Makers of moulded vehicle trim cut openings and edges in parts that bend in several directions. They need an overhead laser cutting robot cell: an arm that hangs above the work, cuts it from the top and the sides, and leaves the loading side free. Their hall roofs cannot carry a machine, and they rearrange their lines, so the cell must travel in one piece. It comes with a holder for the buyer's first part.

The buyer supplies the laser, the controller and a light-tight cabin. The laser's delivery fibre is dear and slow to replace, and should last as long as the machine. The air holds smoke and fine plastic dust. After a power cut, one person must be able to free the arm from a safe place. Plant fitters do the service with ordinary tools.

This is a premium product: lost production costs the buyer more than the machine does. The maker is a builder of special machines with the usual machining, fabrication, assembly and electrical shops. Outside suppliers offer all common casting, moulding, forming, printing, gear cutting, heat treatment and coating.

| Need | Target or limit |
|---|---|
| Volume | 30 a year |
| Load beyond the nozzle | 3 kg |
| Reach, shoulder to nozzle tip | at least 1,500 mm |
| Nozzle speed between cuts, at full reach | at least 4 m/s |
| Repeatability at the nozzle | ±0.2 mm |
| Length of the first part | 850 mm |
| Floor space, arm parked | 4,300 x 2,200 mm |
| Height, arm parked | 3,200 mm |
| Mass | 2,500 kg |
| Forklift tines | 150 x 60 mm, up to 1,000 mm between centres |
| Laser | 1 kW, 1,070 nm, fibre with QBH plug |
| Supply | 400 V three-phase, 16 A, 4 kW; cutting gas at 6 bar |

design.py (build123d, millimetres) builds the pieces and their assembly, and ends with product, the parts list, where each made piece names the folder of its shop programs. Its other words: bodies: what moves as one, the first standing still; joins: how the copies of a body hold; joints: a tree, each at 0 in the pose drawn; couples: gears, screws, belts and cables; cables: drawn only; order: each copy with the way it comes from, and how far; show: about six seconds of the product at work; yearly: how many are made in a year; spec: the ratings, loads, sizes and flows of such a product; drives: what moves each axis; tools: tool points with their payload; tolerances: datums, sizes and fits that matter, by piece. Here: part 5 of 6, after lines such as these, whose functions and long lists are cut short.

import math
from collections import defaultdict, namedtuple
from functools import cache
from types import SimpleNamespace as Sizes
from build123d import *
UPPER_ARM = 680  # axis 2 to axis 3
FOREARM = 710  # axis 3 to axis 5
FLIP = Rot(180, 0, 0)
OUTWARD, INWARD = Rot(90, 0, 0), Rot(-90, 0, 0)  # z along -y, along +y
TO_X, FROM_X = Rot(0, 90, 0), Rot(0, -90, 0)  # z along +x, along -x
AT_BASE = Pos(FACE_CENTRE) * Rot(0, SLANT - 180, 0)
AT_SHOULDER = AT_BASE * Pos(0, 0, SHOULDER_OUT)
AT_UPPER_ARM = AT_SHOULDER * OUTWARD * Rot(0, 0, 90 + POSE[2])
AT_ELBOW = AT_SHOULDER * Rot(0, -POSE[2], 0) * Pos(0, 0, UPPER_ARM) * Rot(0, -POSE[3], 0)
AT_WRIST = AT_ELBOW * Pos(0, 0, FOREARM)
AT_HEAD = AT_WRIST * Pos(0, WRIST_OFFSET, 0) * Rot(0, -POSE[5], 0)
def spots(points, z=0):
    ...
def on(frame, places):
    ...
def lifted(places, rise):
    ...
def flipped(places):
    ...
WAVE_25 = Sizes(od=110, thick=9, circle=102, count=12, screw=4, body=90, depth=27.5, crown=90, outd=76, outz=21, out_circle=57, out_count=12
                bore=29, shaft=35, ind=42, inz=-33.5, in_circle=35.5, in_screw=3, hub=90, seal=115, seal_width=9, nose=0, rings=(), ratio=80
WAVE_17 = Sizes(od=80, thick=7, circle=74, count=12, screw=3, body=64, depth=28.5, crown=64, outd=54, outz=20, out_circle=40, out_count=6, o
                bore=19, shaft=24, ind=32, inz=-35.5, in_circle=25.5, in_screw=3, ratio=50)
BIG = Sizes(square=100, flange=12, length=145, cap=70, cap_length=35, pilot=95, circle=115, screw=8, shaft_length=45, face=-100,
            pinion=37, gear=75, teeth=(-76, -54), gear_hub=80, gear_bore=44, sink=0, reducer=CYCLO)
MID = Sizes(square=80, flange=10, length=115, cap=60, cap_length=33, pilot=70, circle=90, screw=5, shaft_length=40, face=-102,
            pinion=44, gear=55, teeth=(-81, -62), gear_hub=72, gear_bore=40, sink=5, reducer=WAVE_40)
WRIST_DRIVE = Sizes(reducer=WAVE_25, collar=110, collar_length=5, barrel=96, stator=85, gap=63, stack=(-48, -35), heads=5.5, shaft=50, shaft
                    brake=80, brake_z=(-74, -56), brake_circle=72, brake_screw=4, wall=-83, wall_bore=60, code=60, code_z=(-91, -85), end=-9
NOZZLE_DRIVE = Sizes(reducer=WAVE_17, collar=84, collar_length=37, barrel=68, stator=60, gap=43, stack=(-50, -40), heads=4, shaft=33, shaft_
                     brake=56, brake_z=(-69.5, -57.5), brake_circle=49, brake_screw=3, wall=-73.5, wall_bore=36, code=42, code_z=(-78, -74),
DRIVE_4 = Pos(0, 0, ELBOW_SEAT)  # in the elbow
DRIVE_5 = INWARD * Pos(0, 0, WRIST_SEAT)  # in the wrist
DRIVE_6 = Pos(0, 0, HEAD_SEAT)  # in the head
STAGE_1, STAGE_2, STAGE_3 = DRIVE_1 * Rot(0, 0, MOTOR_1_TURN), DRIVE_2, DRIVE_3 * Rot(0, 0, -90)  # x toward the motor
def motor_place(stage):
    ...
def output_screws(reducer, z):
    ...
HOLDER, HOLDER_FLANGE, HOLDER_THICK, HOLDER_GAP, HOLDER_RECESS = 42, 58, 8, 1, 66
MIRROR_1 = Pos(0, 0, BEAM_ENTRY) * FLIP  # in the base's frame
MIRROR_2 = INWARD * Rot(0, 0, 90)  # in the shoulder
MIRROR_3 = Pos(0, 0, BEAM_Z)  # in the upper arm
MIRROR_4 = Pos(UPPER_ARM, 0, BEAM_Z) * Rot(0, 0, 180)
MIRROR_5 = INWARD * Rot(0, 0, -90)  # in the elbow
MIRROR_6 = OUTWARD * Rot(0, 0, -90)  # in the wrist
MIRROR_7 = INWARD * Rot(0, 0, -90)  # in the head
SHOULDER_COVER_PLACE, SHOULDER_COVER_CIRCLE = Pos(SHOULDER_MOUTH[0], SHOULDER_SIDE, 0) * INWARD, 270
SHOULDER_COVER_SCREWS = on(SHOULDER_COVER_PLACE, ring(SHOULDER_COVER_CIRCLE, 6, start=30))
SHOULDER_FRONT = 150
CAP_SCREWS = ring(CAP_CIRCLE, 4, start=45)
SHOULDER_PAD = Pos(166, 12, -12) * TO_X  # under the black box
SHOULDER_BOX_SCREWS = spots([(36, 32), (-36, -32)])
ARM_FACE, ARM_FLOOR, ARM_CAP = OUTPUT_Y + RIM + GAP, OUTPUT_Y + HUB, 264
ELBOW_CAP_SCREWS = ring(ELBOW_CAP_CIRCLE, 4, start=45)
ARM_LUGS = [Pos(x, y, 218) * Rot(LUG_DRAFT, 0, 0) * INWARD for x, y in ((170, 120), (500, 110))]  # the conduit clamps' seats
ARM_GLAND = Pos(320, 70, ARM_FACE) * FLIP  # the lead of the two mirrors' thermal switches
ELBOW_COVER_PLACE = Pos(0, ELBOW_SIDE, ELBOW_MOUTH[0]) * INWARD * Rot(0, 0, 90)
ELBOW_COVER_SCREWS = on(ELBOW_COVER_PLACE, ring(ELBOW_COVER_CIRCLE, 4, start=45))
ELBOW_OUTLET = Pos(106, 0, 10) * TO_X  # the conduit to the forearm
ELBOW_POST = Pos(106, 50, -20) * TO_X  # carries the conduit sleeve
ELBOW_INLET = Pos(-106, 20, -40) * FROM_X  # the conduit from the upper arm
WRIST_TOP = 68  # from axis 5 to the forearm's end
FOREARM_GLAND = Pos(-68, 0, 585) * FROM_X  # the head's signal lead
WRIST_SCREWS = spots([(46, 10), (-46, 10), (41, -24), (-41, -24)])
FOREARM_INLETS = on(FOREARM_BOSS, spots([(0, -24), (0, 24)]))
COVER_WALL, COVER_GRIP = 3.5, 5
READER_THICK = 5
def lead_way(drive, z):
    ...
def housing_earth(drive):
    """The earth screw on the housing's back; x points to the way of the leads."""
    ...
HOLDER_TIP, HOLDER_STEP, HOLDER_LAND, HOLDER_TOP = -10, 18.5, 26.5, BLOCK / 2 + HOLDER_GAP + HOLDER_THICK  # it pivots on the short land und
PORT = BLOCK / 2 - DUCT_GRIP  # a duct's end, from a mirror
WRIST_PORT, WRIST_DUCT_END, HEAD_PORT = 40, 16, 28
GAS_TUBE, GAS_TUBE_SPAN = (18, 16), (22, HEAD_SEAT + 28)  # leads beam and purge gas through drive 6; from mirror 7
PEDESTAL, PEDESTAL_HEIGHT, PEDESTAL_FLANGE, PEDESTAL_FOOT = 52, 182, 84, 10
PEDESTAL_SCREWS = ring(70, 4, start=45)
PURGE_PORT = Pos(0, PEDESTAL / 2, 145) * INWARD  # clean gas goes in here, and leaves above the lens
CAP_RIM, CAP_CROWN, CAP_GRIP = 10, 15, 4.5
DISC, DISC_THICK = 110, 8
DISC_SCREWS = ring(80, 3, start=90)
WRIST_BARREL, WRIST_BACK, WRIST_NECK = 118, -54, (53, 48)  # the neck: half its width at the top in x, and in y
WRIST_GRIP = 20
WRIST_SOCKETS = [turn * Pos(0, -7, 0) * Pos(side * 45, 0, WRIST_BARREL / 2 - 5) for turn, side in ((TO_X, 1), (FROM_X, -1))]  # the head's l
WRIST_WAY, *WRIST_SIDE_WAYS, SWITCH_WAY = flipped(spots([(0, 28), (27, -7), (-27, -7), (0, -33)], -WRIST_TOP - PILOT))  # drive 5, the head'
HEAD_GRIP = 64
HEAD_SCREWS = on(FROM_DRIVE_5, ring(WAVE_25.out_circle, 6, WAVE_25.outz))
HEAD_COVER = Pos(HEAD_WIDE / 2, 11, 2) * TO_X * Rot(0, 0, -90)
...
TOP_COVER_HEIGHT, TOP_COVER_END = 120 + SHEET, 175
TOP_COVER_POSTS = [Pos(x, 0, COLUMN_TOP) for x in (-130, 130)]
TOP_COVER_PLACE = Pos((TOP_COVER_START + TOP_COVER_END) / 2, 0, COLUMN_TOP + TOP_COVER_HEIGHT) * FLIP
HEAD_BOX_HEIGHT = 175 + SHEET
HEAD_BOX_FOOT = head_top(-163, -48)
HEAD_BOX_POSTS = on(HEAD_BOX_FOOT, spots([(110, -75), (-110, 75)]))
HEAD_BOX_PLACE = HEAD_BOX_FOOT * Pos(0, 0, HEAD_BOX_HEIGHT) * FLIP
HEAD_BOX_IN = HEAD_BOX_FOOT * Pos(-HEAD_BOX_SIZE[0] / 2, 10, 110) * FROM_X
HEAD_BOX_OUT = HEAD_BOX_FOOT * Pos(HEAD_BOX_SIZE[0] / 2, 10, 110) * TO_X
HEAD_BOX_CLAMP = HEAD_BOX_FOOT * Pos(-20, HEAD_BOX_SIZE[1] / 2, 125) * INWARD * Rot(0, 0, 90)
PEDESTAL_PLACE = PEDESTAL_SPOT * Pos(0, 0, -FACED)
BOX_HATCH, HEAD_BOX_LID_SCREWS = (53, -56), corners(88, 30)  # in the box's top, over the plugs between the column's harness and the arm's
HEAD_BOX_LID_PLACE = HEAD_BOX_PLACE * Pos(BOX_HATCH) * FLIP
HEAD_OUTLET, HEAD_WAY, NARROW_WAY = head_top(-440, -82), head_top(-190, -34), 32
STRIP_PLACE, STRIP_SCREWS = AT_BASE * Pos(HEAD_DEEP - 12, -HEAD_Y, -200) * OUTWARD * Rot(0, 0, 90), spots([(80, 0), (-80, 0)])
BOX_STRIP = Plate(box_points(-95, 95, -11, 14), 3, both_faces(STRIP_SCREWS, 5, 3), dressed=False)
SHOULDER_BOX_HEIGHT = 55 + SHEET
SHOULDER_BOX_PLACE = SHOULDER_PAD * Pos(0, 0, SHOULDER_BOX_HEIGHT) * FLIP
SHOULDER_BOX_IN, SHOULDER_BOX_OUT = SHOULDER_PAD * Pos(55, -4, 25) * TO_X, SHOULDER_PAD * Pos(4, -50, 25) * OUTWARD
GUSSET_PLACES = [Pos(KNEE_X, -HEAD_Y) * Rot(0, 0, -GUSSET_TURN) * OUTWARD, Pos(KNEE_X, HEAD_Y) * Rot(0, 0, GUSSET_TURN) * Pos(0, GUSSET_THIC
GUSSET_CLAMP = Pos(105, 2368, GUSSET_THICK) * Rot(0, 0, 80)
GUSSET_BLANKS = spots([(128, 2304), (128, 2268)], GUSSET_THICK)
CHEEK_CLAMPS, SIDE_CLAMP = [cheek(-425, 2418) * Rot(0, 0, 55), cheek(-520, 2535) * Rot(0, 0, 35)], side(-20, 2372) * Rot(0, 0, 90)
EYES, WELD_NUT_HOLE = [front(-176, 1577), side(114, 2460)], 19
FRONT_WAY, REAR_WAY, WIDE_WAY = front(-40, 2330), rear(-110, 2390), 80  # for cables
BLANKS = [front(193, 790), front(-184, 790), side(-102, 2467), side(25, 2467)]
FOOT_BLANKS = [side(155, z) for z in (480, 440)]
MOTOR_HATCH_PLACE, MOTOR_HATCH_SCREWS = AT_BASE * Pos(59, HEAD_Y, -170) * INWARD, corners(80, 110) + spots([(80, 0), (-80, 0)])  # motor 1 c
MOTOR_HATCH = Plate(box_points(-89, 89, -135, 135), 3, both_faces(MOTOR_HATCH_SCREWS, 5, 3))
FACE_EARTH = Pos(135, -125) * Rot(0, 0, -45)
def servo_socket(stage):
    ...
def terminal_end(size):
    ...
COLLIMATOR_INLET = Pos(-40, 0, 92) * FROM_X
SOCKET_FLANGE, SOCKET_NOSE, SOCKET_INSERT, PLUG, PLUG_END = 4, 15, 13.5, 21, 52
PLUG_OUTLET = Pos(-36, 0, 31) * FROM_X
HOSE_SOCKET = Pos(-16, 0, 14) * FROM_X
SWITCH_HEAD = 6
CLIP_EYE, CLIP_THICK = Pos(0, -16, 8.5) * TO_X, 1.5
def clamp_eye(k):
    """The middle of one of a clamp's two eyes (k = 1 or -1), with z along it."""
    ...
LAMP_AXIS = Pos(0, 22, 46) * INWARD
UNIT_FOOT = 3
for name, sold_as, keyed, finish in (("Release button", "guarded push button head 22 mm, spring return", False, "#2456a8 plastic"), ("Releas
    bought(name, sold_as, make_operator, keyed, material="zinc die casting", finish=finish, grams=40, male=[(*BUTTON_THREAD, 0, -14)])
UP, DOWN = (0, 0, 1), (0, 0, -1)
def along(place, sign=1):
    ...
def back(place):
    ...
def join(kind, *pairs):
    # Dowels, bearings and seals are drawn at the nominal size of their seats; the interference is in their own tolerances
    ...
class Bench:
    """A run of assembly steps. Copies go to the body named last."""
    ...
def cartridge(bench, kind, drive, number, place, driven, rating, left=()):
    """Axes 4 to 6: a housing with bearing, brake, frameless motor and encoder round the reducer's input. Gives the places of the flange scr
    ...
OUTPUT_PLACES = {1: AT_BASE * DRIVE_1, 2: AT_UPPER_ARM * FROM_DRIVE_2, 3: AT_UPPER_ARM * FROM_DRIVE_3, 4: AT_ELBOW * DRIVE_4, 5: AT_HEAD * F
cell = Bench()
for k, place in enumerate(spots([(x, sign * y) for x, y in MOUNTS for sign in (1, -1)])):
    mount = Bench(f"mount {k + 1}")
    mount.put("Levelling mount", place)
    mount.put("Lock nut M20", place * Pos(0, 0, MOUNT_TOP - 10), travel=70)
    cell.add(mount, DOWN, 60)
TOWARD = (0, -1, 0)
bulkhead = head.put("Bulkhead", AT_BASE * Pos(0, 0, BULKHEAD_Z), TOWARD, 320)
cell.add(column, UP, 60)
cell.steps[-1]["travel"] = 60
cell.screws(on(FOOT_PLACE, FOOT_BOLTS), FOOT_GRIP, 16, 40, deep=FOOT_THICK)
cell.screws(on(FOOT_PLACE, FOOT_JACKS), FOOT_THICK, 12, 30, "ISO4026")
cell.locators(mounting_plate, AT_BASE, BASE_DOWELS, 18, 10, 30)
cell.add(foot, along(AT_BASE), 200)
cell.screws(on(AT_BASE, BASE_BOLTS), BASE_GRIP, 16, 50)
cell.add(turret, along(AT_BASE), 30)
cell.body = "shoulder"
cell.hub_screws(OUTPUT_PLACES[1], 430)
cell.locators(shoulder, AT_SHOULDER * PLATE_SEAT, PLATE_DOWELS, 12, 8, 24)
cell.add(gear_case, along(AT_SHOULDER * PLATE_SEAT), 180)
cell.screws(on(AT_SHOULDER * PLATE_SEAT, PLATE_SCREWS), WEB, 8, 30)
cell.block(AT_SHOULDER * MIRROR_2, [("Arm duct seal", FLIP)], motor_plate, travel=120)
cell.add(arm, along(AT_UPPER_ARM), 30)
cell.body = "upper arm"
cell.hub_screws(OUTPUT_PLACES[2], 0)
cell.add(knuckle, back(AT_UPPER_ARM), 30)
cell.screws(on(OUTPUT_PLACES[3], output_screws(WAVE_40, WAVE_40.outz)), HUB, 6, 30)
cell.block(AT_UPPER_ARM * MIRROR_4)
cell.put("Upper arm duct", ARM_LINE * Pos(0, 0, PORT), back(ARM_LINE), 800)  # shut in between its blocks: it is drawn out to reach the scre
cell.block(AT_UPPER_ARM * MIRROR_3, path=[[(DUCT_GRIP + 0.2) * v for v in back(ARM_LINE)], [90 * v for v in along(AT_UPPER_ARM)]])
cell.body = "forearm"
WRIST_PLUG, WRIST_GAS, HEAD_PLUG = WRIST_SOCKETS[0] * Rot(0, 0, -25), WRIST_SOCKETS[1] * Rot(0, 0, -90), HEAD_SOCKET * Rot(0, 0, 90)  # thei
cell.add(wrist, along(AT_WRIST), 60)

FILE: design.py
cell.screws(on(AT_WRIST, WRIST_SCREWS), WRIST_GRIP - WRIST_TOP, 6, 30, deep=WRIST_BARREL)

# Head with drive 6, and the nozzle
cutter = Bench("cutting head", "head")
head_body = cutter.put("Head body", AT_HEAD)
join("glue", (head_body, cutter.put("Wrist duct", AT_HEAD * OUTWARD * Pos(0, 0, HEAD_PORT), travel=25)))
cutter.clocking_pin(head_body, OUTPUT_PLACES[5], WAVE_25)
join("glue", (head_body, cutter.put("Gas tube", AT_HEAD * Pos(0, 0, GAS_TUBE_SPAN[0]))))
collar_screws = cartridge(cutter, "Nozzle", NOZZLE_DRIVE, 6, OUTPUT_PLACES[6], "nozzle", (16, 34, 450), COLLAR_SCREWS)
cutter.screws([AT_HEAD * HEAD_STOP], 0, 4, 8)
cutter.put("Wrist cover", AT_HEAD * HEAD_COVER)
cutter.screws(on(AT_HEAD * HEAD_COVER, DISC_SCREWS), DISC_THICK, 3, 14, "ISO7380")
cutter.unit(AT_HEAD * HEAD_CROWN, back(AT_HEAD), 15, ("Sensor stem", "head"), ("Sensor case", "head"))
cutter.coupling(AT_HEAD * HEAD_PLUG, "Angled motor plug")
cutter.put("Lead clip", AT_HEAD * HEAD_CLIP, travel=15)
cutter.screws([AT_HEAD * HEAD_CLIP], CLIP_THICK, 5, 10, "ISO7380")
cutter.body, AT_NOZZLE = "nozzle", OUTPUT_PLACES[6]
nozzle_body = cutter.put("Nozzle body", AT_NOZZLE, travel=15)
cutter.screws(on(AT_NOZZLE, output_screws(WAVE_17, WAVE_17.outz)), NOZZLE_GRIP, 3, 20)
cutter.put("Lens", AT_NOZZLE * Pos(0, 0, LENS_SEAT))
cutter.put("Lens ring", AT_NOZZLE * Pos(0, 0, RETAINER_FOOT - LENS_RING[2] / 2))
cutter.put("Lens retainer", AT_NOZZLE)
cutter.put("Glass ring", AT_NOZZLE * Pos(0, 0, (RETAINER_RIM[1] + RETAINER_TOP + COVER_GLASS[1]) / 2))
cutter.put("Cover glass", AT_NOZZLE * Pos(0, 0, RETAINER_TOP))
join("press", (nozzle_body, cutter.put("Glass keeper", AT_NOZZLE * Pos(0, 0, GLASS_END - PUSH_RING))))
focus = Bench("focus sleeve", "nozzle")
focus.put("Focus sleeve", AT_NOZZLE)
focus.put("Cone ring", AT_NOZZLE * Pos(0, 0, sum(FOCUS_GROOVE[1:]) / 2), back(AT_HEAD), 20)
for piece in ("Nozzle insulator", "Nozzle cone", "Nozzle tip"):
    focus.put(piece, AT_NOZZLE, travel=15)
cutter.add(focus, along(AT_HEAD), 30)
for tip in setters(LENS) + lock(FOCUS_LAND):
    cutter.put("Setting screw", AT_NOZZLE * tip * Pos(0, 0, SETTER), travel=25)
cutter.body, collar = "head", Bench("gas collar", "head")
collar.put("Gas collar", AT_NOZZLE)
for z in COLLAR_RING_LEVELS[::-1]:
    collar.put("Collar ring", AT_NOZZLE * Pos(0, 0, z), back(AT_HEAD), 60)  # greased
collar.put("Gas elbow", AT_NOZZLE * GAS_INLET, travel=15)
cutter.add(collar, along(AT_HEAD), 155)
cutter.screws(collar_screws, COLLAR_FOOT, WAVE_17.screw, 55)
cutter.put("Sense contact", AT_NOZZLE * SENSE_CONTACT, travel=20)
cell.add(cutter, (0, 1, 0), 140)
cell.body = "head"
cell.screws(on(AT_HEAD, HEAD_SCREWS), HEAD_GRIP, 4, 70)
cell.mirror(AT_HEAD * MIRROR_7)

# Mirrors, caps and covers of the arm
cell.body = "shoulder"
cell.mirror(AT_SHOULDER * MIRROR_2)
cell.put("Shoulder cover", AT_SHOULDER * SHOULDER_COVER_PLACE, travel=90)
cell.screws(on(AT_SHOULDER, SHOULDER_COVER_SCREWS), COVER_GRIP, 5, 14)
ARM_CAP_PLACE = AT_UPPER_ARM * Pos(0, 0, ARM_CAP)
cell.put("Round cap", AT_SHOULDER * Pos(0, 0, SHOULDER_FRONT), travel=15)
cell.screws(on(AT_SHOULDER * Pos(0, 0, SHOULDER_FRONT), CAP_SCREWS), CAP_GRIP, 5, 12)
cell.spacers(on(AT_SHOULDER * SHOULDER_PAD, SHOULDER_BOX_SCREWS), 5, SHOULDER_BOX_HEIGHT - SHEET, 8)
box = Bench("shoulder box", "shoulder")
box.put("Shoulder box", AT_SHOULDER * SHOULDER_BOX_PLACE)
for place in (SHOULDER_BOX_IN, SHOULDER_BOX_OUT):
    box.through_wall("Conduit fitting", "Fitting nut", AT_SHOULDER * place)
cell.add(box, along(AT_SHOULDER * SHOULDER_PAD), 60)
cell.screws(on(AT_SHOULDER * SHOULDER_PAD, SHOULDER_BOX_SCREWS), SHOULDER_BOX_HEIGHT, 5, 12, "ISO7380")
cell.body = "upper arm"
cell.mirror(AT_UPPER_ARM * MIRROR_3)
cell.mirror(AT_UPPER_ARM * MIRROR_4)
cell.put("Round cap", ARM_CAP_PLACE, travel=15)
cell.screws(on(ARM_CAP_PLACE, CAP_SCREWS), CAP_GRIP, 5, 12)
cell.put("Elbow cap", ARM_CAP_PLACE * Pos(UPPER_ARM, 0), travel=15)
cell.screws(on(ARM_CAP_PLACE * Pos(UPPER_ARM, 0), ELBOW_CAP_SCREWS), COVER_GRIP, 5, 14)
ARM_CLAMPS = [ARM_CAP_PLACE * Pos(0, 0, CAP_CROWN) * Rot(0, 0, -40), *(AT_UPPER_ARM * lug * Rot(0, 0, -90) for lug in ARM_LUGS)]
for place, screw in zip(ARM_CLAMPS, (50, 55, 55)):
    cell.clamp(place, screw)
cell.body = "elbow"
cell.mirror(AT_ELBOW * MIRROR_5)
cell.put("Elbow cover", AT_ELBOW * ELBOW_COVER_PLACE, travel=50)
cell.screws(on(AT_ELBOW, ELBOW_COVER_SCREWS), COVER_GRIP, 5, 14)
cell.put("Conduit fitting", AT_ELBOW * ELBOW_OUTLET, travel=15)
cell.put("Conduit fitting", AT_ELBOW * ELBOW_INLET, travel=15)
cell.put("Sleeve post", AT_ELBOW * ELBOW_POST, travel=10)
SLEEVE_PLACE = AT_ELBOW * ELBOW_POST * Pos(0, 0, POST_LENGTH)
sleeve = Bench("sleeve", "elbow")
join("glue", (sleeve.put("Conduit sleeve", SLEEVE_PLACE), sleeve.put("Compression limiter", SLEEVE_PLACE, travel=90)))
cell.add(sleeve, along(SLEEVE_PLACE), 10)
cell.screws([SLEEVE_PLACE], SLEEVE_FOOT + LIMITER_FLANGE[1], 8, 140)
cell.put("Conduit fitting", on(AT_ELBOW, FOREARM_INLETS), travel=15, body="forearm")

# Beam entry, and the boxes on the head
cell.body = "frame"
cell.block(AT_BASE * MIRROR_1, [("Arm duct seal", FLIP)], bulkhead, travel=280)
cell.mirror(AT_BASE * MIRROR_1)
cell.put("Entry duct", AT_BASE * MIRROR_1 * TO_X * Pos(0, 0, PORT), travel=150)
cell.put("Collimator pedestal", PEDESTAL_PLACE, travel=15)
cell.screws(on(PEDESTAL_PLACE, PEDESTAL_SCREWS), PEDESTAL_FOOT, 6, 20)
cell.put("Gas fitting", PEDESTAL_PLACE * PURGE_PORT, travel=15)
cell.spacers(HEAD_BOX_POSTS, 6, HEAD_BOX_HEIGHT - SHEET, 10)
box = Bench("head box")
join("press", (box.put("Head box", HEAD_BOX_PLACE), box.put("Clinch nut", flipped(on(HEAD_BOX_LID_PLACE, lifted(HEAD_BOX_LID_SCREWS, -SHEET))), travel=10)))
for place in (HEAD_BOX_IN, HEAD_BOX_OUT):
    box.through_wall("Conduit fitting", "Fitting nut", place)
box.put("Nut M8", HEAD_BOX_CLAMP * Pos(0, 0, -SHEET) * FLIP, travel=15)
box.clamp(HEAD_BOX_CLAMP)
cell.add(box, along(HEAD_BOX_FOOT), 200)
cell.screws(HEAD_BOX_POSTS, HEAD_BOX_HEIGHT, 6, 12, "ISO7380")
cell.put("Head box lid", HEAD_BOX_LID_PLACE, travel=10)
cell.screws(on(HEAD_BOX_LID_PLACE, HEAD_BOX_LID_SCREWS), SHEET, 4, 8, "ISO7380")
cell.put("Motor hatch", MOTOR_HATCH_PLACE, travel=10)
cell.screws(on(MOTOR_HATCH_PLACE, MOTOR_HATCH_SCREWS), MOTOR_HATCH.thick, 5, 12, "ISO7380")
cell.earth(AT_BASE * FACE_EARTH, 6, 12)
COLLIMATOR_PLACE = PEDESTAL_PLACE * Pos(0, 0, PEDESTAL_HEIGHT)
cell.put("Collimator", COLLIMATOR_PLACE, travel=20)
cell.put("Conduit fitting", HEAD_OUTLET, travel=15)
cell.put("Box strip", STRIP_PLACE, travel=10)
cell.screws(on(STRIP_PLACE, STRIP_SCREWS), BOX_STRIP.thick, 5, 12, "ISO7380")
cell.spacers(TOP_COVER_POSTS, 6, TOP_COVER_HEIGHT - SHEET, 10)
cell.put("Top cover", TOP_COVER_PLACE, UP, 130)
cell.screws(TOP_COVER_POSTS, TOP_COVER_HEIGHT, 6, 12, "ISO7380")
COLUMN_CLAMPS = [SIDE_CLAMP, GUSSET_PLACES[0] * GUSSET_CLAMP, *CHEEK_CLAMPS]
for place in COLUMN_CLAMPS:
    cell.clamp(place)

# Enclosures, duct and fittings on the column
for case_place, name, link, units in ((UPPER_CASE, "Upper enclosure", UPPER_LINK, {"Power supply": UNIT_PLACE, "Safety relay": RELAY_PLACE, "Release battery": BATTERY_PLACE}),
                                      (LOWER_CASE, "Lower enclosure", LOWER_LINK, {"Valve block": UNIT_PLACE, "Gas filter": FILTER_PLACE})):
    box = Bench(name.lower())
    case = box.put(name, case_place)
    for lug in CASE_LUGS:
        join("weld", (case, box.put("Case lug", case_place * lug, back(case_place), 10)))
    join("press", (case, box.put("Clinch nut", flipped(on(case_place, lifted(WALL_NUTS, -SHEET))), travel=10)))
    box.through_wall("Metal gland", "Gland nut", case_place * link)
    if case_place is UPPER_CASE:
        box.put("Filter grille", case_place * GRILLE, travel=10)
        box.screws(flipped(on(case_place * GRILLE, GRILLE_SCREWS)), SHEET, 4, 10, locked=False)
    else:
        LAMP_TOP = case_place * LAMP * LAMP_AXIS
        box.unit(case_place * LAMP, along(case_place * LAMP), 10, ("Lamp foot", "frame"), ("Lamp lens", "frame", LAMP_TOP), ("Lamp cap", "frame", LAMP_TOP))
        box.screws(flipped(on(case_place * LAMP, LAMP_SCREWS)), SHEET, 4, 10, locked=False)
        box.put("Supply connector", case_place * CONNECTOR, travel=10)
        box.screws(flipped(on(case_place * CONNECTOR, CONNECTOR_SCREWS)), SHEET, 4, 10, locked=False)
        box.through_wall("Cable gland", "Gland nut", case_place * CASE_GLAND)
        box.through_wall("Vent plug", "Gland nut", case_place * CASE_VENT)
    cell.add(box, TOWARD, 30)
    cell.screws(on(case_place, CASE_SCREWS), CASE_LUG.thick, 6, 16, locked=False)
    cell.spacers(on(case_place, lifted(DOOR_LOCKS, SHEET)), 6, CASE_DEPTH - SHEET, 10)
    for unit, place in units.items():
        cell.put(unit, case_place * place * Pos(0, 0, SHEET), travel=230)
        cell.screws(on(case_place * place, UNIT_SCREWS), SHEET + UNIT_FOOT, 5, 16, locked=False)
    cell.earth(case_place * CASE_EARTH * Pos(0, 0, SHEET), 6, 12)
    join("press", (case, cell.put(f"Grommet {CABLE_WAY}", on(case_place, lifted([CASE_WAY] + [HARNESS_WAY] * (case_place is LOWER_CASE), SHEET)), travel=230)))
    if case_place is UPPER_CASE:
        BOARD_FOOT = case_place * BOARD_PLACE * Pos(0, 0, SHEET)
        cell.spacers(on(BOARD_FOOT, BOARD_SCREWS), 3, BOARD_POST, 6)
        cell.put("Brake board", BOARD_FOOT * Pos(0, 0, BOARD_POST), travel=230)
        cell.screws(on(BOARD_FOOT, BOARD_SCREWS), BOARD_POST + BOARD_THICK, 3, 6, "ISO7380")
        for place in (RELEASE_KEY, *RELEASE_BUTTONS):
            cell.through_wall("Release key switch" if place is RELEASE_KEY else "Release button", "Contact block", case_place * place)
    door = Bench(f"door of the {name.lower()}")
    leaf = door.put("Door", case_place * DOOR_PLACE)
    join("weld", (leaf, door.put("Earth stud", case_place * DOOR_EARTH, travel=20)))
    join("glue", (leaf, door.put("Door gasket", case_place * DOOR_PLACE * Pos(0, 0, SHEET), travel=20)))
    join("press", (leaf, door.put("Clinch nut", flipped(on(case_place, lifted(LIP_NUTS, -SHEET))), travel=10)))
    door.put("Nut M6", door.terminal(case_place * DOOR_EARTH * Pos(0, 0, STUD_FLANGE), 6), travel=20)
    cell.add(door, TOWARD, 30)
    cell.screws(on(case_place, DOOR_LOCKS), CASE_DEPTH + SHEET, 6, 12, locked=False)
    for place in on(case_place, HINGES):
        cell.unit(place, along(place), 15, ("Hinge wall leaf", "frame"), ("Hinge door leaf", "frame"))
    cell.screws(on(case_place, WALL_NUTS + LIP_NUTS), HINGE_LEAF, 4, 8, "ISO7380")
box = Bench("side box")
box_plate, tray = box.put("Side box plate", SIDE_BOX_PLATE_PLACE), box.put("Side box", SIDE_BOX_PLACE, TOWARD)
join("weld", (box_plate, tray), (box_plate + tray, box.put("Side box rib", SIDE_BOX_RIBS, DOWN, 80)))
box.spacers(on(SIDE_BOX_PLACE, lifted(SIDE_BOX_POSTS, SHEET)), 5, SIDE_BOX.height - SHEET, 0)
box.screws(flipped(on(SIDE_BOX_PLACE, SIDE_BOX_POSTS)), 0, 5, 12, "ISO7380")
box.put("Side box lid", SIDE_BOX_PLACE * Pos(0, 0, SIDE_BOX.height), travel=20)
box.screws(on(SIDE_BOX_PLACE, SIDE_BOX_POSTS), SIDE_BOX.height + SHEET, 5, 12, "ISO7380")
cell.add(box, TOWARD, 30)
cell.screws(on(SIDE_BOX_PLATE_PLACE, SIDE_BOX_SCREWS), SIDE_BOX_PLATE.thick, 8, 16, "ISO7380")
cell.spacers(DUCT_SCREWS, 6, DUCT_DEPTH - SHEET, 10)
cell.put("Lower cable duct", DUCT_LIDS[0], (1, 0, 0), 120)
box = Bench("cable duct")
box.put("Upper cable duct", DUCT_LIDS[1])
box.through_wall("Fibre fitting", "Fibre fitting nut", DUCT_OUTLETS[0])
box.through_wall("Conduit fitting", "Fitting nut", DUCT_OUTLETS[1])
cell.add(box, (1, 0, 0), 120)
cell.screws(DUCT_SCREWS, DUCT_DEPTH, 6, 12, "ISO7380")
box = Bench("shelf")
join("press", (box.put("Shelf", SHELF_PLACE), box.put("Clinch nut", flipped(lifted(SHELF_BLANKS, -SHEET)), travel=10)))
box.screws(SHELF_BLANKS, 0, 4, 8, "ISO7380")
box.through_wall("Tip sensor", "Gland nut", SHELF_SENSOR)
box.through_wall("Cable gland", "Gland nut", SHELF_GLAND)
cell.add(box, TOWARD, 40)
cell.screws(SHELF_SCREWS, SHEET, 6, 12, "ISO7380")
for place in EYES:
    cell.put("Lifting eye", place, travel=30)
for place in BLANKS:
    cell.screws([place], 0, 8, 16, "ISO7380")
cell.screws(FOOT_BLANKS, 0, 6, 12, "ISO7380")
cell.screws(on(GUSSET_PLACES[0], GUSSET_BLANKS), 0, 5, 12, "ISO7380")
cell.put("Lead clip", LEAD_CLIP, travel=15)
cell.screws([LEAD_CLIP], CLIP_THICK, 5, 12, "ISO7380")

# Stand (TIG welds) and fixture (tack welds)
stand = Bench("stand")
RAIL_Z, LEG_Z = STAND_TOP - PROFILE / 2, DECK_TOP + SHOE + LEG_LENGTH / 2
legs = stand.put("Stand leg", lifted(LEG_PLACES, LEG_Z))
end_rails = stand.put("End rail", [STAND_MIDDLE * Pos(0, sign * (STAND_HALF[1] - PROFILE / 2), RAIL_Z) * Rot(0, 0, 90 * sign) * OUTWARD for sign in (1, -1)], UP)
side_rails = stand.put("Side rail", [STAND_MIDDLE * Pos(sign * (STAND_HALF[0] - PROFILE / 2), 0, RAIL_Z) * OUTWARD for sign in (1, -1)], UP)
shoes = stand.put("Stand shoe", lifted(LEG_PLACES, DECK_TOP), DOWN)
join("weld", (end_rails[:1], legs[:2]), (end_rails[1:], legs[2:]), (side_rails[:1], legs[::3]), (side_rails[1:], legs[1:3]), *(([leg], [shoe]) for leg, shoe in zip(legs, shoes)))
for leg, place in zip(legs, lifted(LEG_PLACES, STAND_TOP)):
    join("press", ([leg], stand.put("Leg cap", place, travel=15)))
cell.add(stand, UP, 30)
cell.screws([place * SHOE_SCREW for place in lifted(LEG_PLACES, DECK_TOP)], SHOE, 10, 20)
fixture, FIXTURE_PLACE = Bench("fixture"), STAND_MIDDLE * Pos(0, 0, STAND_TOP)
cell.put("Rail sleeve", on(FIXTURE_PLACE, lifted(FIXTURE_SCREWS, -RAIL_SLEEVE[2])), travel=40)
fixture_plate = fixture.put("Fixture plate", FIXTURE_PLACE)
across = lambda y: FIXTURE_PLACE * Pos(0, y + RIB / 2, FIXTURE_THICK) * OUTWARD
ribs = fixture.put("Long rib", [FIXTURE_PLACE * Pos(x - RIB / 2, 0, FIXTURE_THICK) * Rot(0, 0, 90) * OUTWARD for x in LONG_RIB_XS], UP)
ribs += fixture.put("Cross rib", [across(y) for y in CROSS_RIB_YS], UP, 300) + fixture.put("Horn rib", across(HORN_RIB_Y), UP, 300)
join("weld", (fixture_plate, ribs + fixture.put("End rib", [across(y) for y in (-END_RIB_Y, END_RIB_Y)], UP, 300)))
cell.add(fixture, UP, 30)
cell.screws(on(FIXTURE_PLACE, FIXTURE_SCREWS), FIXTURE_THICK, 8, 70)
cell.put("Nut M8", flipped(on(FIXTURE_PLACE, lifted(FIXTURE_SCREWS, -PROFILE))), travel=15)
for k in range(4):
    name, plate = ("End panel", END_PANEL) if k % 2 == 0 else ("Side panel", SIDE_PANEL)
    place = STAND_MIDDLE * Rot(0, 0, 90 * k) * Pos(0, -STAND_HALF[1 - k % 2], LEG_Z) * OUTWARD
    cell.put(name, place, travel=20)
    cell.screws([place * hole.at for hole in plate.holes], 0, 4, 8, "ISO7380")

# ---------------------------------------------------------------- Conduits and leads
CABLES = []


def cable(d, finish, *runs):
    """Each run is a body, a frame, and points in that frame, or places whose z is the cable's way there."""
    stations = [(body, frame * (station if isinstance(station, Location) else Pos(station)), isinstance(station, Location))
                for body, frame, *stations in runs for station in stations]
    through = []
    for k, (body, place, aimed) in enumerate(stations):
        steps = [(b[1].position - a[1].position).normalized() for a, b in zip(stations[max(k - 1, 0):], stations[max(k - 1, 0) + 1:k + 2])]
        way = place.z_axis.direction if aimed else sum(steps, Vector()).normalized()
        through.append([body, [round(v, 1) for v in place.position], [round(v, 3) for v in way]])
    CABLES.append({"d": d, "finish": finish, "through": through})


def leaving(place, rise=0):
    return place * Pos(0, 0, rise)


def entering(place, rise=0):
    return place * Pos(0, 0, rise) * FLIP


def in_clamp(place, eye, turned=False):
    return place * clamp_eye(eye) * (FLIP if turned else Pos())


WORLD, SOCKET = Pos(), 12  # a conduit's end, above its fitting's seat
HOSE, POWER, SIGNAL, AIR, EARTH = "black plastic", "#e0761f plastic", "#5b6064 plastic", "#3f7fd0 plastic", "green-yellow plastic"
CORES = ((1, "#b3261e plastic"), (-1, "#24408e plastic"))  # the two cores of a pair: side, colour
FIBRE_END, SERVICE_START = COLLIMATOR_PLACE * COLLIMATOR_INLET, DUCT_OUTLETS[1]

# Corrugated conduits: the fibre; the service conduit to the forearm; the motor harness in four lengths. The two loops over axis 4 are 1,060 long; 270 degrees take 980.
# Over axis 3 the motor conduit is 755 long and the service conduit 955; with bends of 90, 145 degrees take 700 and 890.
cable(CONDUIT, HOSE, ("frame", WORLD, leaving(DUCT_OUTLETS[0], SOCKET), (170, -335, 2408), (70, -290, 2396), in_clamp(SIDE_CLAMP, 1), (-175, -268, 2386), *(in_clamp(place, 1) for place in COLUMN_CLAMPS[1:]),
                      (-555, -170, 2660), (-590, -125, 2780), (-650, -45, 2858), (-745, -2, 2838), entering(FIBRE_END)))

cable(CONDUIT, HOSE, ("frame", WORLD, leaving(SERVICE_START, SOCKET), (170, -335, 2358), (70, -290, 2352), in_clamp(SIDE_CLAMP, -1), (-175, -268, 2343), *(in_clamp(place, -1) for place in COLUMN_CLAMPS[1:]),
                      (-625, -205, 2620), (-735, -192, 2652), in_clamp(HEAD_BOX_CLAMP, -1, True), (-950, -209, 2518), (-1030, -269, 2419)),
      ("shoulder", WORLD, (-1096, -335, 2334), (-1161, -400, 2260), (-1240, -475, 2178), (-1351, -493, 2107), (-1405, -402, 2036)),
      ("upper arm", WORLD, (-1318, -309, 1984), in_clamp(ARM_CLAMPS[0], -1), (-1105, -272, 2108), (-1040, -212, 2140), *(in_clamp(place, -1) for place in ARM_CLAMPS[1:]), (-507, -159, 2021)),
      ("elbow", WORLD, (-432, -68, 2024), (-437, 69, 2051), (-545, 155, 2073), (-682, 145, 2048), (-757, 91, 1975), *(entering(SLEEVE_PLACE * SLEEVE_BORE, rise) for rise in (20, -65)),
       (-701, 118, 1665), (-594, 359, 1730), (-510, 401, 1667)),
      ("forearm", WORLD, (-478, 346, 1573), (-596, 135, 1513), (-563, 56, 1489), entering(AT_ELBOW * FOREARM_INLETS[1], SOCKET)))
cable(CONDUIT, HOSE, ("frame", WORLD, leaving(HEAD_OUTLET, SOCKET), (-590, -74, 2694), (-652, -64, 2696), entering(HEAD_BOX_IN, SOCKET)))
cable(CONDUIT, HOSE, ("frame", WORLD, leaving(HEAD_BOX_OUT, SOCKET), (-1023, -84, 2443), (-1095, -255, 2419)),
      ("shoulder", WORLD, (-1147, -278, 2365), (-1176, -234, 2308), (-1143, -38, 2275), entering(AT_SHOULDER * SHOULDER_BOX_IN, SOCKET)))
HARNESS_TO_ELBOW = [("upper arm", WORLD, in_clamp(ARM_CLAMPS[2], 1), (-538, -209, 2006)),
                    ("elbow", WORLD, (-456, -167, 1988), (-364, -162, 1920), (-280, -127, 1858), (-232, -32, 1877), (-282, 22, 1930), entering(AT_ELBOW * ELBOW_INLET, SOCKET))]
cable(CONDUIT, HOSE, ("shoulder", WORLD, leaving(AT_SHOULDER * SHOULDER_BOX_OUT, SOCKET), (-1289, -154, 2171), (-1342, -230, 2132), (-1411, -299, 2030)),
      ("upper arm", WORLD, (-1374, -334, 1950), (-1273, -340, 1928), in_clamp(ARM_CLAMPS[0], 1), (-1080, -298, 2065), (-1025, -268, 2112), in_clamp(ARM_CLAMPS[1], 1)), *HARNESS_TO_ELBOW)
cable(CONDUIT, HOSE, ("elbow", WORLD, leaving(AT_ELBOW * ELBOW_OUTLET, SOCKET), (-712, -90, 1795), (-809, -264, 1778), (-869, -288, 1720), (-881, -277, 1652)),
      ("forearm", WORLD, (-852, -256, 1595), (-760, -211, 1557), (-670, -88, 1559), entering(AT_ELBOW * FOREARM_INLETS[0], SOCKET)))

# The collimator's earth bond, and the loops that lead the fibre's cooling water through it
cable(6, "#d8c25a plastic", ("frame", WORLD, (-778, -12, 2735), (-745, -75, 2755), (-775, -175, 2708), (-900, -222, 2620), (-1020, -232, 2540), (-1068, -236, 2430), (-1040, -215, 2365), (-975, -190, 2375),
                             entering(AT_BASE * FACE_EARTH * terminal_end(6))))
for turn in (20, 160):
    cable(4, "#8d9094 plastic", ("frame", COLLIMATOR_PLACE * Rot(0, 0, turn - 90), Pos(26, 0, 78) * TO_X, (58, 0, 68), (70, 0, 38), Pos(42, 0, 11) * FROM_X))

# From the connector through the lower enclosure, the column and its head
TRUNK = LOWER_CASE * CONNECTOR
FEED, OUTPUT = [UPPER_CASE * UNIT_PLACE * Pos(0, y, SHEET + 120) for y in (-40, 40)]
STOP_INPUT, BRAKE_FEED, RELAY_FEED = [RELAY_PLACE * Pos(0, y, SHEET + 110) for y in (-40, 0, 40)]
VALVES = [LOWER_CASE * UNIT_PLACE * Pos(0, y, SHEET + top) for y, top in ((-38, 125), (0, 105), (38, 105))]


def case_way(case, x, y, inward=True):
    return (entering if inward else leaving)(case * CASE_WAY * Pos(x, y))


def up_the_column(x, y, top=2230):
    return [(x, y, z) for z in (1150, 1500, 1900, 2230) if z <= top]


def heading(at, way):
    return Plane(at, z_dir=way).location


def abreast(places, spot):
    """The stations of a lead that lies off the middle of a bundle, which runs through these places without twisting."""
    across, before, stations = places[0].x_axis.direction, places[0].z_axis.direction, []
    for place in places:
        way = place.z_axis.direction
        across, before = across - (before + way) * (across.dot(way) / (1 + before.dot(way))), way
        stations.append(Plane(place.position, across, way).location * Pos(spot))
    return stations


# The harness, lead by lead: diameter, finish, and its place in the bundle. The motor conduits' bore of 24 is filled to 55% as far as the shoulder box, then to 39% and 13%; the service conduit's to 22%.
Lead = namedtuple("Lead", "d finish spot")
MOTOR_2 = [Lead(8, POWER, (4.1, 4.1)), Lead(4, SIGNAL, (9.6, 0)), Lead(3, SIGNAL, (0, 9.6))]  # winding and earth, encoder, brake
BEYOND_SHOULDER = [Lead(8, POWER, (-4.1, 4.1)), Lead(4, SIGNAL, (-9.6, 0)), Lead(3, SIGNAL, (0, -9.6)),  # motor 3
                   Lead(8, POWER, (-4.1, -4.1)), Lead(8, POWER, (4.1, -4.1)), Lead(3, SIGNAL, (0, 0))]  # hybrids 4 and 5, and the mirrors' interlock
MOTOR_1 = [Lead(8, POWER, (10.2, 10.2)), Lead(4, SIGNAL, (14.4, 4.4)), Lead(3, SIGNAL, (4.6, 13.4))]
SERVICE = [Lead(8, POWER, (-10.2, -10.2)), Lead(5, SIGNAL, (-14.8, -4))]  # hybrid 6, and the head's signals
MOTOR_SOCKETS = [frame * stage_place * motor_place(stage) * servo_socket(stage) for frame, stage_place, stage in ((AT_BASE, STAGE_1, BIG), (AT_SHOULDER, STAGE_2, BIG), (AT_ELBOW, STAGE_3, MID))]
RISER = [entering(TRUNK), LOWER_CASE * heading((-98, -228, 118), (0.5, 0.65, -0.55)), entering(LOWER_CASE * HARNESS_WAY, 20), entering(LOWER_CASE * HARNESS_WAY, -20),
         *(Pos(-58, -50, z) for z in (1060, 1500, 2190))]
INTO_HEAD = [leaving(FRONT_WAY, -30), leaving(FRONT_WAY, 30)]
UNDER_BULKHEAD = [(-95, -62, -330), (-90, -70, -215), (0, -85, -170)]
for lead in MOTOR_2 + BEYOND_SHOULDER:
    cable(lead.d, lead.finish, ("frame", WORLD, *abreast(RISER + INTO_HEAD + [leaving(HEAD_OUTLET, rise) for rise in (-50, SOCKET)], lead.spot)))
    cable(lead.d, lead.finish, ("frame", WORLD, *abreast([entering(HEAD_BOX_IN, SOCKET), leaving(HEAD_BOX_OUT, SOCKET)], lead.spot)))
for lead, k in zip(MOTOR_1, (0, -1, 1)):
    cable(lead.d, lead.finish, ("frame", WORLD, *abreast(RISER + INTO_HEAD, lead.spot)), ("frame", AT_BASE * Pos(0, 0, 7 * k), *UNDER_BULKHEAD, (104, -52, -163)),
          ("frame", WORLD, entering(MOTOR_SOCKETS[0] * Pos(0, 7 * k))))
for lead, y in zip(SERVICE, (7, -6)):
    cable(lead.d, lead.finish, ("frame", WORLD, *abreast(RISER[:-1], lead.spot), (0, -30 + y, 2150), (70, -80 + y, 2360 + y), leaving(REAR_WAY * Pos(y, 4)), (250, -160, 2382 + y),
                                *(leaving(SERVICE_START * Pos(-4, y), rise) for rise in (-15, SOCKET))))
cable(9, HOSE, ("frame", WORLD, entering(TRUNK * Pos(14, 0)), (-86, -365, 850), case_way(LOWER_CASE, 8, -12), (-50, -130, 1000), *up_the_column(-30, -100, 1500), (-52, -150, 1590),
                case_way(UPPER_CASE, 8, -10, False), (-50, -400, 1640), (20, -425, 1725), entering(FEED)))
cable(6, HOSE, ("frame", WORLD, leaving(OUTPUT)), ("frame", UPPER_CASE, (10, 126, 165), entering(RELAY_FEED)))
cable(13, HOSE, ("frame", LOWER_CASE, entering(CONNECTOR * Pos(16, 14)), (-70, -215, 172), (100, -90, 165), (160, 100, 80), leaving(LOWER_LINK, -40)),
      ("frame", UPPER_CASE, entering(UPPER_LINK, -40), (118, -175, 150), (10, -20, 185), (-40, 50, 172), entering(STOP_INPUT)))  # stop circuit and laser interlock
cable(4, SIGNAL, ("frame", UPPER_CASE, leaving(STOP_INPUT * Pos(-5, 0)), (-66, 20, 150), (-62, -60, 90)), ("frame", WORLD, case_way(UPPER_CASE, 8, 8), (-56, -140, 1560), (-50, -130, 1400), (-56, -150, 1050), case_way(LOWER_CASE, 11, 13, False)),
      ("frame", LOWER_CASE, (-40, -30, 70), entering(UNIT_PLACE * Pos(-45, 30, 25) * FROM_X)))  # the purge gas's pressure switch
cable(5, SIGNAL, ("frame", LOWER_CASE, entering(CONNECTOR * Pos(-14, 14)), (-110, -190, 160), (-50, 0, 120), (-25, 66, 50), entering(UNIT_PLACE * Pos(-45, 10, 25) * FROM_X)))  # the valves' signals
cable(6, HOSE, ("frame", WORLD, leaving(OUTPUT * Pos(4, 0)), (30, -435, 1800), (-90, -380, 1660), case_way(UPPER_CASE, -10, -8), (-70, -130, 1540), (-70, -100, 1400), (-75, -140, 1040),
                case_way(LOWER_CASE, 0, 16, False), (-55, -390, 1000), (20, -410, 1110), entering(VALVES[2])))
FILTER_IN, FILTER_OUT = [FILTER_PLACE * Pos(0, y, SHEET + 100) for y in (-28, 28)]
cable(6, AIR, ("frame", LOWER_CASE, entering(CONNECTOR * Pos(20, 0)), (-70, -240, 150), (20, -185, 145), entering(FILTER_IN)))
cable(6, AIR, ("frame", LOWER_CASE, leaving(FILTER_OUT), (58, -40, 168)), ("frame", WORLD, entering(VALVES[0])))
cable(6, AIR, ("frame", WORLD, leaving(VALVES[1]), (30, -400, 1070), (-40, -360, 970), case_way(LOWER_CASE, 14, 4), (-30, -140, 1010), *up_the_column(50, -100), (90, -108, 2350), leaving(REAR_WAY * Pos(0, -8)),
               (259, -160, 2378), *(leaving(SERVICE_START * Pos(5, 0), rise) for rise in (-15, SOCKET))))
cable(6, AIR, ("frame", WORLD, leaving(LOWER_CASE * UNIT_PLACE * Pos(-32, -20, SHEET + 45)), (10, -350, 1060), (-55, -330, 955), case_way(LOWER_CASE, 1, 2), (-45, -120, 1030),
               *up_the_column(-20, -90), leaving(FRONT_WAY * Pos(-26, 0))), ("frame", AT_BASE * Pos(0, -14, -14), *UNDER_BULKHEAD), ("frame", WORLD, *(leaving(HEAD_WAY, rise) for rise in (-30, 20))),
      ("frame", HEAD_BOX_FOOT, (-34, -16, 100), (-66, 12, 146)), ("frame", WORLD, *(entering(PEDESTAL_PLACE * PURGE_PORT, rise) for rise in (16, 0))))  # purge
FIBRE_BEND, FIBRE_RUN = 120, (DUCT_OUTLETS[0].position.X, -100)  # the fibre's radius, and where it rises in the duct
cable(10, "#e3c727 plastic", ("frame", Pos(FIBRE_RUN), Pos(FIBRE_BEND, 0, DECK_TOP + 6) * FROM_X, *(Pos(0, 0, z) for z in (DECK_TOP + 6 + FIBRE_BEND, DUCT_OUTLETS[0].position.Z - FIBRE_BEND))),
      ("frame", WORLD, leaving(DUCT_OUTLETS[0], -25), leaving(DUCT_OUTLETS[0], SOCKET)))
cable(4, SIGNAL, ("frame", WORLD, entering(TRUNK * Pos(0, -14)), (-112, -400, 850), (-140, -380, 980), (-160, -310, 1200), leaving(LOWER_CASE * LAMP, -8), leaving(LOWER_CASE * LAMP)))
cable(13, HOSE, ("frame", WORLD, entering(TRUNK * Pos(-10, -16)), (-152, -360, 845), (-155, -322, 930), leaving(LOWER_CASE * CASE_GLAND, -14), leaving(LOWER_CASE * CASE_GLAND, 22), (-250, -262, 968), entering(LEAD_CLIP * CLIP_EYE), (-232, -90, 1000),
                 entering(SHELF_GLAND, 22), entering(SHELF_GLAND, -10), leaving(SHELF_SENSOR, -16)))

# Protective earth: from the connector to the column, and from there to each door and to the power supply
CASE_TERMINAL = CASE_EARTH * Pos(0, 0, SHEET) * terminal_end(6)
cable(4, EARTH, ("frame", LOWER_CASE, entering(CONNECTOR * Pos(12, -16)), (-104, -255, 100), (-88, -226, 36), entering(CASE_TERMINAL)))
cable(4, EARTH, ("frame", UPPER_CASE, leaving(CASE_TERMINAL), (-68, -196, 16), (-20, -120, 24), (40, -50, 30), entering(UNIT_PLACE * Pos(-20, -58, 30) * OUTWARD)))
for case_place in (LOWER_CASE, UPPER_CASE):
    cable(4, EARTH, ("frame", case_place, leaving(CASE_TERMINAL), (-66, -236, 34), (0, -262, 80), (90, -250, 110), (0, -262, 140), (-66, -236, 180), entering(DOOR_EARTH * Pos(0, 0, STUD_FLANGE) * terminal_end(6))))

# The brakes: from the safety relay through the board and the release buttons to the connector, where they join the motors' cables; the key switch feeds the buttons past the relay
BOARD_TOP = BOARD_FOOT * Pos(0, 0, BOARD_POST)
KEY_BLOCK, *BUTTON_BLOCKS = [UPPER_CASE * place * Pos(0, 0, -SHEET - CONTACT_BLOCK[2]) * FLIP for place in (RELEASE_KEY, *RELEASE_BUTTONS)]
BRAKE_BRANCH, CONTROL_BRANCH = UPPER_CASE * heading((40, -70, 110), (-1, 0, 0)), UPPER_CASE * heading((-10, -120, 70), (-1, 0, 0))  # the ends of two sheaths
cable(6, HOSE, ("frame", UPPER_CASE, leaving(BRAKE_FEED), (-30, 50, 160), (10, -130, 130)), ("frame", BOARD_TOP, entering(SUPPLY_PLUG, 45), entering(SUPPLY_PLUG)))
BATTERY_IN, BATTERY_OUT = [BATTERY_PLACE * Pos(0, y, SHEET + 120) for y in (40, -40)]
cable(4, HOSE, ("frame", WORLD, leaving(OUTPUT * Pos(0, 4))), ("frame", UPPER_CASE, (54, 170, 150), entering(BATTERY_IN)))
cable(4, HOSE, ("frame", UPPER_CASE, leaving(BATTERY_OUT), (124, 205, 150), (118, 150, 115), (128, 124, 102)), ("frame", WORLD, entering(KEY_BLOCK * Pos(-12, 0))))
cable(3, SIGNAL, ("frame", WORLD, leaving(KEY_BLOCK * Pos(-12, 8))), ("frame", UPPER_CASE, (115, 140, 150), (20, 110, 160), (-36, 76, 150), entering(STOP_INPUT * Pos(0, 5))))
for k, (plug, block, before) in enumerate(zip(BRAKE_PLUGS[::-1], BUTTON_BLOCKS, [KEY_BLOCK, *BUTTON_BLOCKS])):
    past_supply = [[UPPER_CASE * heading((128 + 4 * k, -40, z), (0, way, 0))] * (k < 3) for z, way in ((70, 1), (108, -1))]
    cable(3, SIGNAL, ("frame", BOARD_TOP, leaving(plug), leaving(plug, 20)), ("frame", WORLD, *past_supply[0], entering(block * Pos(12, 0), 10), entering(block * Pos(12, 0))))
    cable(3, HOSE, ("frame", WORLD, leaving(before * Pos(0, 8)), entering(block * Pos(0, -8))))
    cable(3, SIGNAL, ("frame", WORLD, leaving(block * Pos(-12, 0)), leaving(block * Pos(-12, 0), 10), *past_supply[1], BRAKE_BRANCH))
for plug in (CONTROL_PLUG, STATUS_PLUG):
    cable(5, SIGNAL, ("frame", BOARD_TOP, leaving(plug), leaving(plug, 25)), ("frame", WORLD, CONTROL_BRANCH))
for d, branch, upper, lower, x in ((8, BRAKE_BRANCH, (-8, 10), (-12, -6), -82), (7, CONTROL_BRANCH, (0, -1), (-10, 10), -72)):
    cable(d, SIGNAL, ("frame", WORLD, branch, case_way(UPPER_CASE, *upper), (x, -120, 1500), (x, -115, 1400), (x, -130, 1060), case_way(LOWER_CASE, *lower, False)),
          ("frame", LOWER_CASE, (x - 16, -160, 140), leaving(CONNECTOR * Pos(x + 77, 20))))

SWITCH_TERMINALS, SHEATH_END, HOLDER_RIM = 6, 20, HOLDER_FLANGE / 2 - 3  # from a holder's axis


def over_holder(side, *radii):
    return [Pos(r, 0.7 * side, HOLDER_TOP + SWITCH_HEAD / 2) * TO_X for r in radii]


def switch_lead(body, mirror, frame, *way, on_from_there=()):
    """The two cores of a mirror holder's thermal switch, and their sheath to the harness."""
    for k, finish in CORES:
        cable(1.2, finish, (body, mirror, *over_holder(k, SWITCH_TERMINALS, SHEATH_END)))
    cable(3, SIGNAL, (body, mirror, *over_holder(0, SHEATH_END, HOLDER_RIM)), (body, frame, *way), *on_from_there)


switch_lead("frame", AT_BASE * MIRROR_1, AT_BASE, (66, 18, -298), (100, 38, -270), (112, 40, -228), (116, 14, -200), AT_BASE.inverse() * leaving(HEAD_WAY * Pos(0, 9), -30),
            AT_BASE.inverse() * leaving(HEAD_WAY * Pos(0, 9), 20), AT_BASE.inverse() * HEAD_BOX_FOOT * Pos(-165, 10, 101) * FROM_X)

# In the shoulder box, the shoulder, the upper arm and the elbow
switch_lead("shoulder", AT_SHOULDER * MIRROR_2, AT_SHOULDER, (10, 46, -55), (70, 40, -72), (125, 14, -50), leaving(SHOULDER_PAD * Pos(12, 0), -8), (186, 10, -42), leaving(SHOULDER_BOX_IN * Pos(0, -8), SOCKET))
switch_lead("upper arm", AT_UPPER_ARM * MIRROR_3, AT_UPPER_ARM, (45, 18, 244), (140, 42, 225), (230, 42, 215), (295, 62, 216), leaving(ARM_GLAND, -25), leaving(ARM_GLAND, 14),
            (350, 100, 150), (400, 134, 176), (455, 134, 197), on_from_there=HARNESS_TO_ELBOW)  # it goes on in the conduit, through a branch
switch_lead("upper arm", AT_UPPER_ARM * MIRROR_4, AT_UPPER_ARM, (642, 16, 244), (560, 40, 225), (450, 42, 215), (345, 64, 216), leaving(ARM_GLAND, -25), leaving(ARM_GLAND, -4))
switch_lead("elbow", AT_ELBOW * MIRROR_5, AT_ELBOW, (-10, 46, 37), (-28, 48, 30), (-46, 47, 0), leaving(ELBOW_INLET * Pos(0, 8), -24), leaving(ELBOW_INLET * Pos(0, 8), SOCKET))
for lead in BEYOND_SHOULDER:
    cable(lead.d, lead.finish, ("shoulder", AT_SHOULDER, *abreast([entering(SHOULDER_BOX_IN, SOCKET), entering(SHOULDER_BOX_IN, -10), leaving(SHOULDER_BOX_OUT, -10), leaving(SHOULDER_BOX_OUT, SOCKET)], lead.spot)))
for d, finish, j, k in ((8, POWER, 0, 0), (4, SIGNAL, 0, -1), (2, EARTH, 0, 1), *((2, finish, j, 1) for j, finish in CORES)):  # winding, encoder, earth and brake of motors 2 and 3
    cable(d, finish, ("shoulder", AT_SHOULDER, entering(SHOULDER_BOX_IN * Pos(6 * k, 7 - 3 * abs(k) + 3 * j), SOCKET), (188 + j, 14 + 6 * k, -38), entering(SHOULDER_PAD * Pos(6 + j, 6 * k), -6),
                      (134, 22 + 6 * k, -44 + j), (108 + j, 52 + 6 * k, -66 - abs(k)), (88 + 2 * j, 100 - 6 * k, -74)), ("shoulder", WORLD, entering(MOTOR_SOCKETS[1] * Pos(4 * j, 7 * k))))
    inlet = ELBOW_INLET * Pos(-4 + 3 * j, 1 - 6 * k)
    cable(d, finish, ("elbow", AT_ELBOW, entering(inlet, SOCKET), entering(inlet, -22), (-66 + j, 52, -52 + 5 * k), (-62 + j, 86 - 3 * k, -68 + 3 * k)), ("elbow", WORLD, entering(MOTOR_SOCKETS[2] * Pos(4 * j, 7 * k))))
cable(8, POWER, ("elbow", AT_ELBOW, entering(ELBOW_INLET * Pos(5, -3), SOCKET), entering(ELBOW_INLET * Pos(5, -3), -22), (-48, 40, -20), (0, 54, -8), (48, 30, 4), leaving(ELBOW_OUTLET, -24), leaving(ELBOW_OUTLET, SOCKET)))


def cartridge_leads(body, frame, place, drive, start, *way, round_to_reader):
    """The leads of a cartridge's winding, brake, encoder and earth, from the end of their sheath along a common way."""
    first, second, brake, encoder, earth = on(start, spots([(0, 2.5), (0, -2.5)]) + spots([(2, 0), (-2, 0), (0, 0)], -5))
    hole = lambda z, x, y: place * lead_way(drive, z) * FLIP * Pos(x, y)
    for core, (k, finish) in zip((first, second), CORES):
        cable(1.6, finish, (body, frame, core, *way, hole(drive.wall, -0.7, k), hole(drive.stack[0] - drive.heads, -0.7, 2 * k)))
    cable(1.6, EARTH, (body, frame, earth, *way, place * housing_earth(drive) * entering(terminal_end(3))))
    cable(2, SIGNAL, (body, frame, brake, *way, hole(drive.wall, 1.2, 0), hole(drive.brake_z[0], 1.2, 0)))
    cable(2, SIGNAL, (body, frame, encoder, *way, *round_to_reader, place * Pos(drive.code / 2 + 5, 11.5, drive.wall - READER_THICK / 2) * OUTWARD))


cartridge_leads("elbow", AT_ELBOW, DRIVE_4, WRIST_DRIVE, entering(ELBOW_INLET * Pos(5, 5), SOCKET), entering(ELBOW_INLET * Pos(5, 5), -24), (-48, 44, -4), (-24, 42, 36), round_to_reader=[(12, 42, 50)])

# In the forearm, the wrist and the head
IN_WRIST = Pos(0, 0, FOREARM)


def down_the_forearm(d, finish, inlet, end, rise, *way):
    cable(d, finish, ("forearm", AT_ELBOW, entering(inlet, SOCKET), entering(inlet, -18), *way, entering(IN_WRIST * end, rise + 25), entering(IN_WRIST * end, rise)))


down_the_forearm(8, POWER, FOREARM_INLETS[0] * Pos(-1, 5), WRIST_WAY, PLUG_END, (30, -12, 400), (22, 16, 480))
down_the_forearm(8, POWER, FOREARM_INLETS[1] * Pos(-5, -3), WRIST_SIDE_WAYS[0], PLUG_END, (40, 16, 412), (38, 0, 480))
down_the_forearm(6, AIR, FOREARM_INLETS[1] * Pos(0, 6), WRIST_SIDE_WAYS[1], 16, (22, 36, 400), (-22, 26, 490))
cable(5, SIGNAL, ("forearm", AT_ELBOW, *(entering(FOREARM_INLETS[1] * Pos(6, -2), rise) for rise in (SOCKET, -18)), (14, 36, 385), (-30, 30, 470), (-34, 8, 555), leaving(FOREARM_GLAND, -12), leaving(FOREARM_GLAND, 14)))
down_the_forearm(3, SIGNAL, FOREARM_INLETS[0] * Pos(-7, -3), SWITCH_WAY, -20, (30, -38, 405), (6, -38, 510))
for k, finish in CORES:  # the sheath ends in the drilled way, and its two cores bend round to mirror 6's switch
    cable(1.2, finish, ("forearm", AT_WRIST * MIRROR_6, *over_holder(k, SWITCH_TERMINALS, HOLDER_RIM)),
          ("forearm", AT_WRIST, (0.7 * k, -38, -30.5), *(leaving(Pos(0.7 * k, 0) * SWITCH_WAY, rise) for rise in (-37, -20))))
cartridge_leads("forearm", AT_WRIST, DRIVE_5, WRIST_DRIVE, entering(WRIST_WAY, -9), entering(WRIST_WAY, -22), round_to_reader=[(20, 29, -32)])
cable(4, POWER, ("forearm", AT_WRIST, entering(WRIST_SIDE_WAYS[0], -3), entering(WRIST_SIDE_WAYS[0], -15), leaving(WRIST_SOCKETS[0], -16), leaving(WRIST_SOCKETS[0], -3)))
# Three loops cross axis 5, with bends of 5 diameters at least. Drive 6's lead, the gas hose and the signal lead are 420, 355 and 400 long; 120 degrees take 370, 275 and 345.
cable(8, HOSE, ("forearm", AT_WRIST, WRIST_PLUG * PLUG_OUTLET), ("forearm", WORLD, (-368, 8, 1122), (-332, -23, 1104), (-281, -53, 1122)),
      ("head", WORLD, (-235, -35, 1157), (-218, 22, 1170), (-225, 72, 1157), entering(AT_HEAD * HEAD_PLUG * PLUG_OUTLET)))
cartridge_leads("head", AT_HEAD, DRIVE_6, NOZZLE_DRIVE, entering(HEAD_SOCKET, -9), entering(HEAD_SOCKET * Pos(-3, 0), -19), (-22, 2, 36.5), (-19, 17, 36), round_to_reader=[(4, 28, 37)])
HOSE_EYE, HOSE_END = HEAD_CLIP * CLIP_EYE, DRIVE_6 * GAS_INLET * HOSE_SOCKET
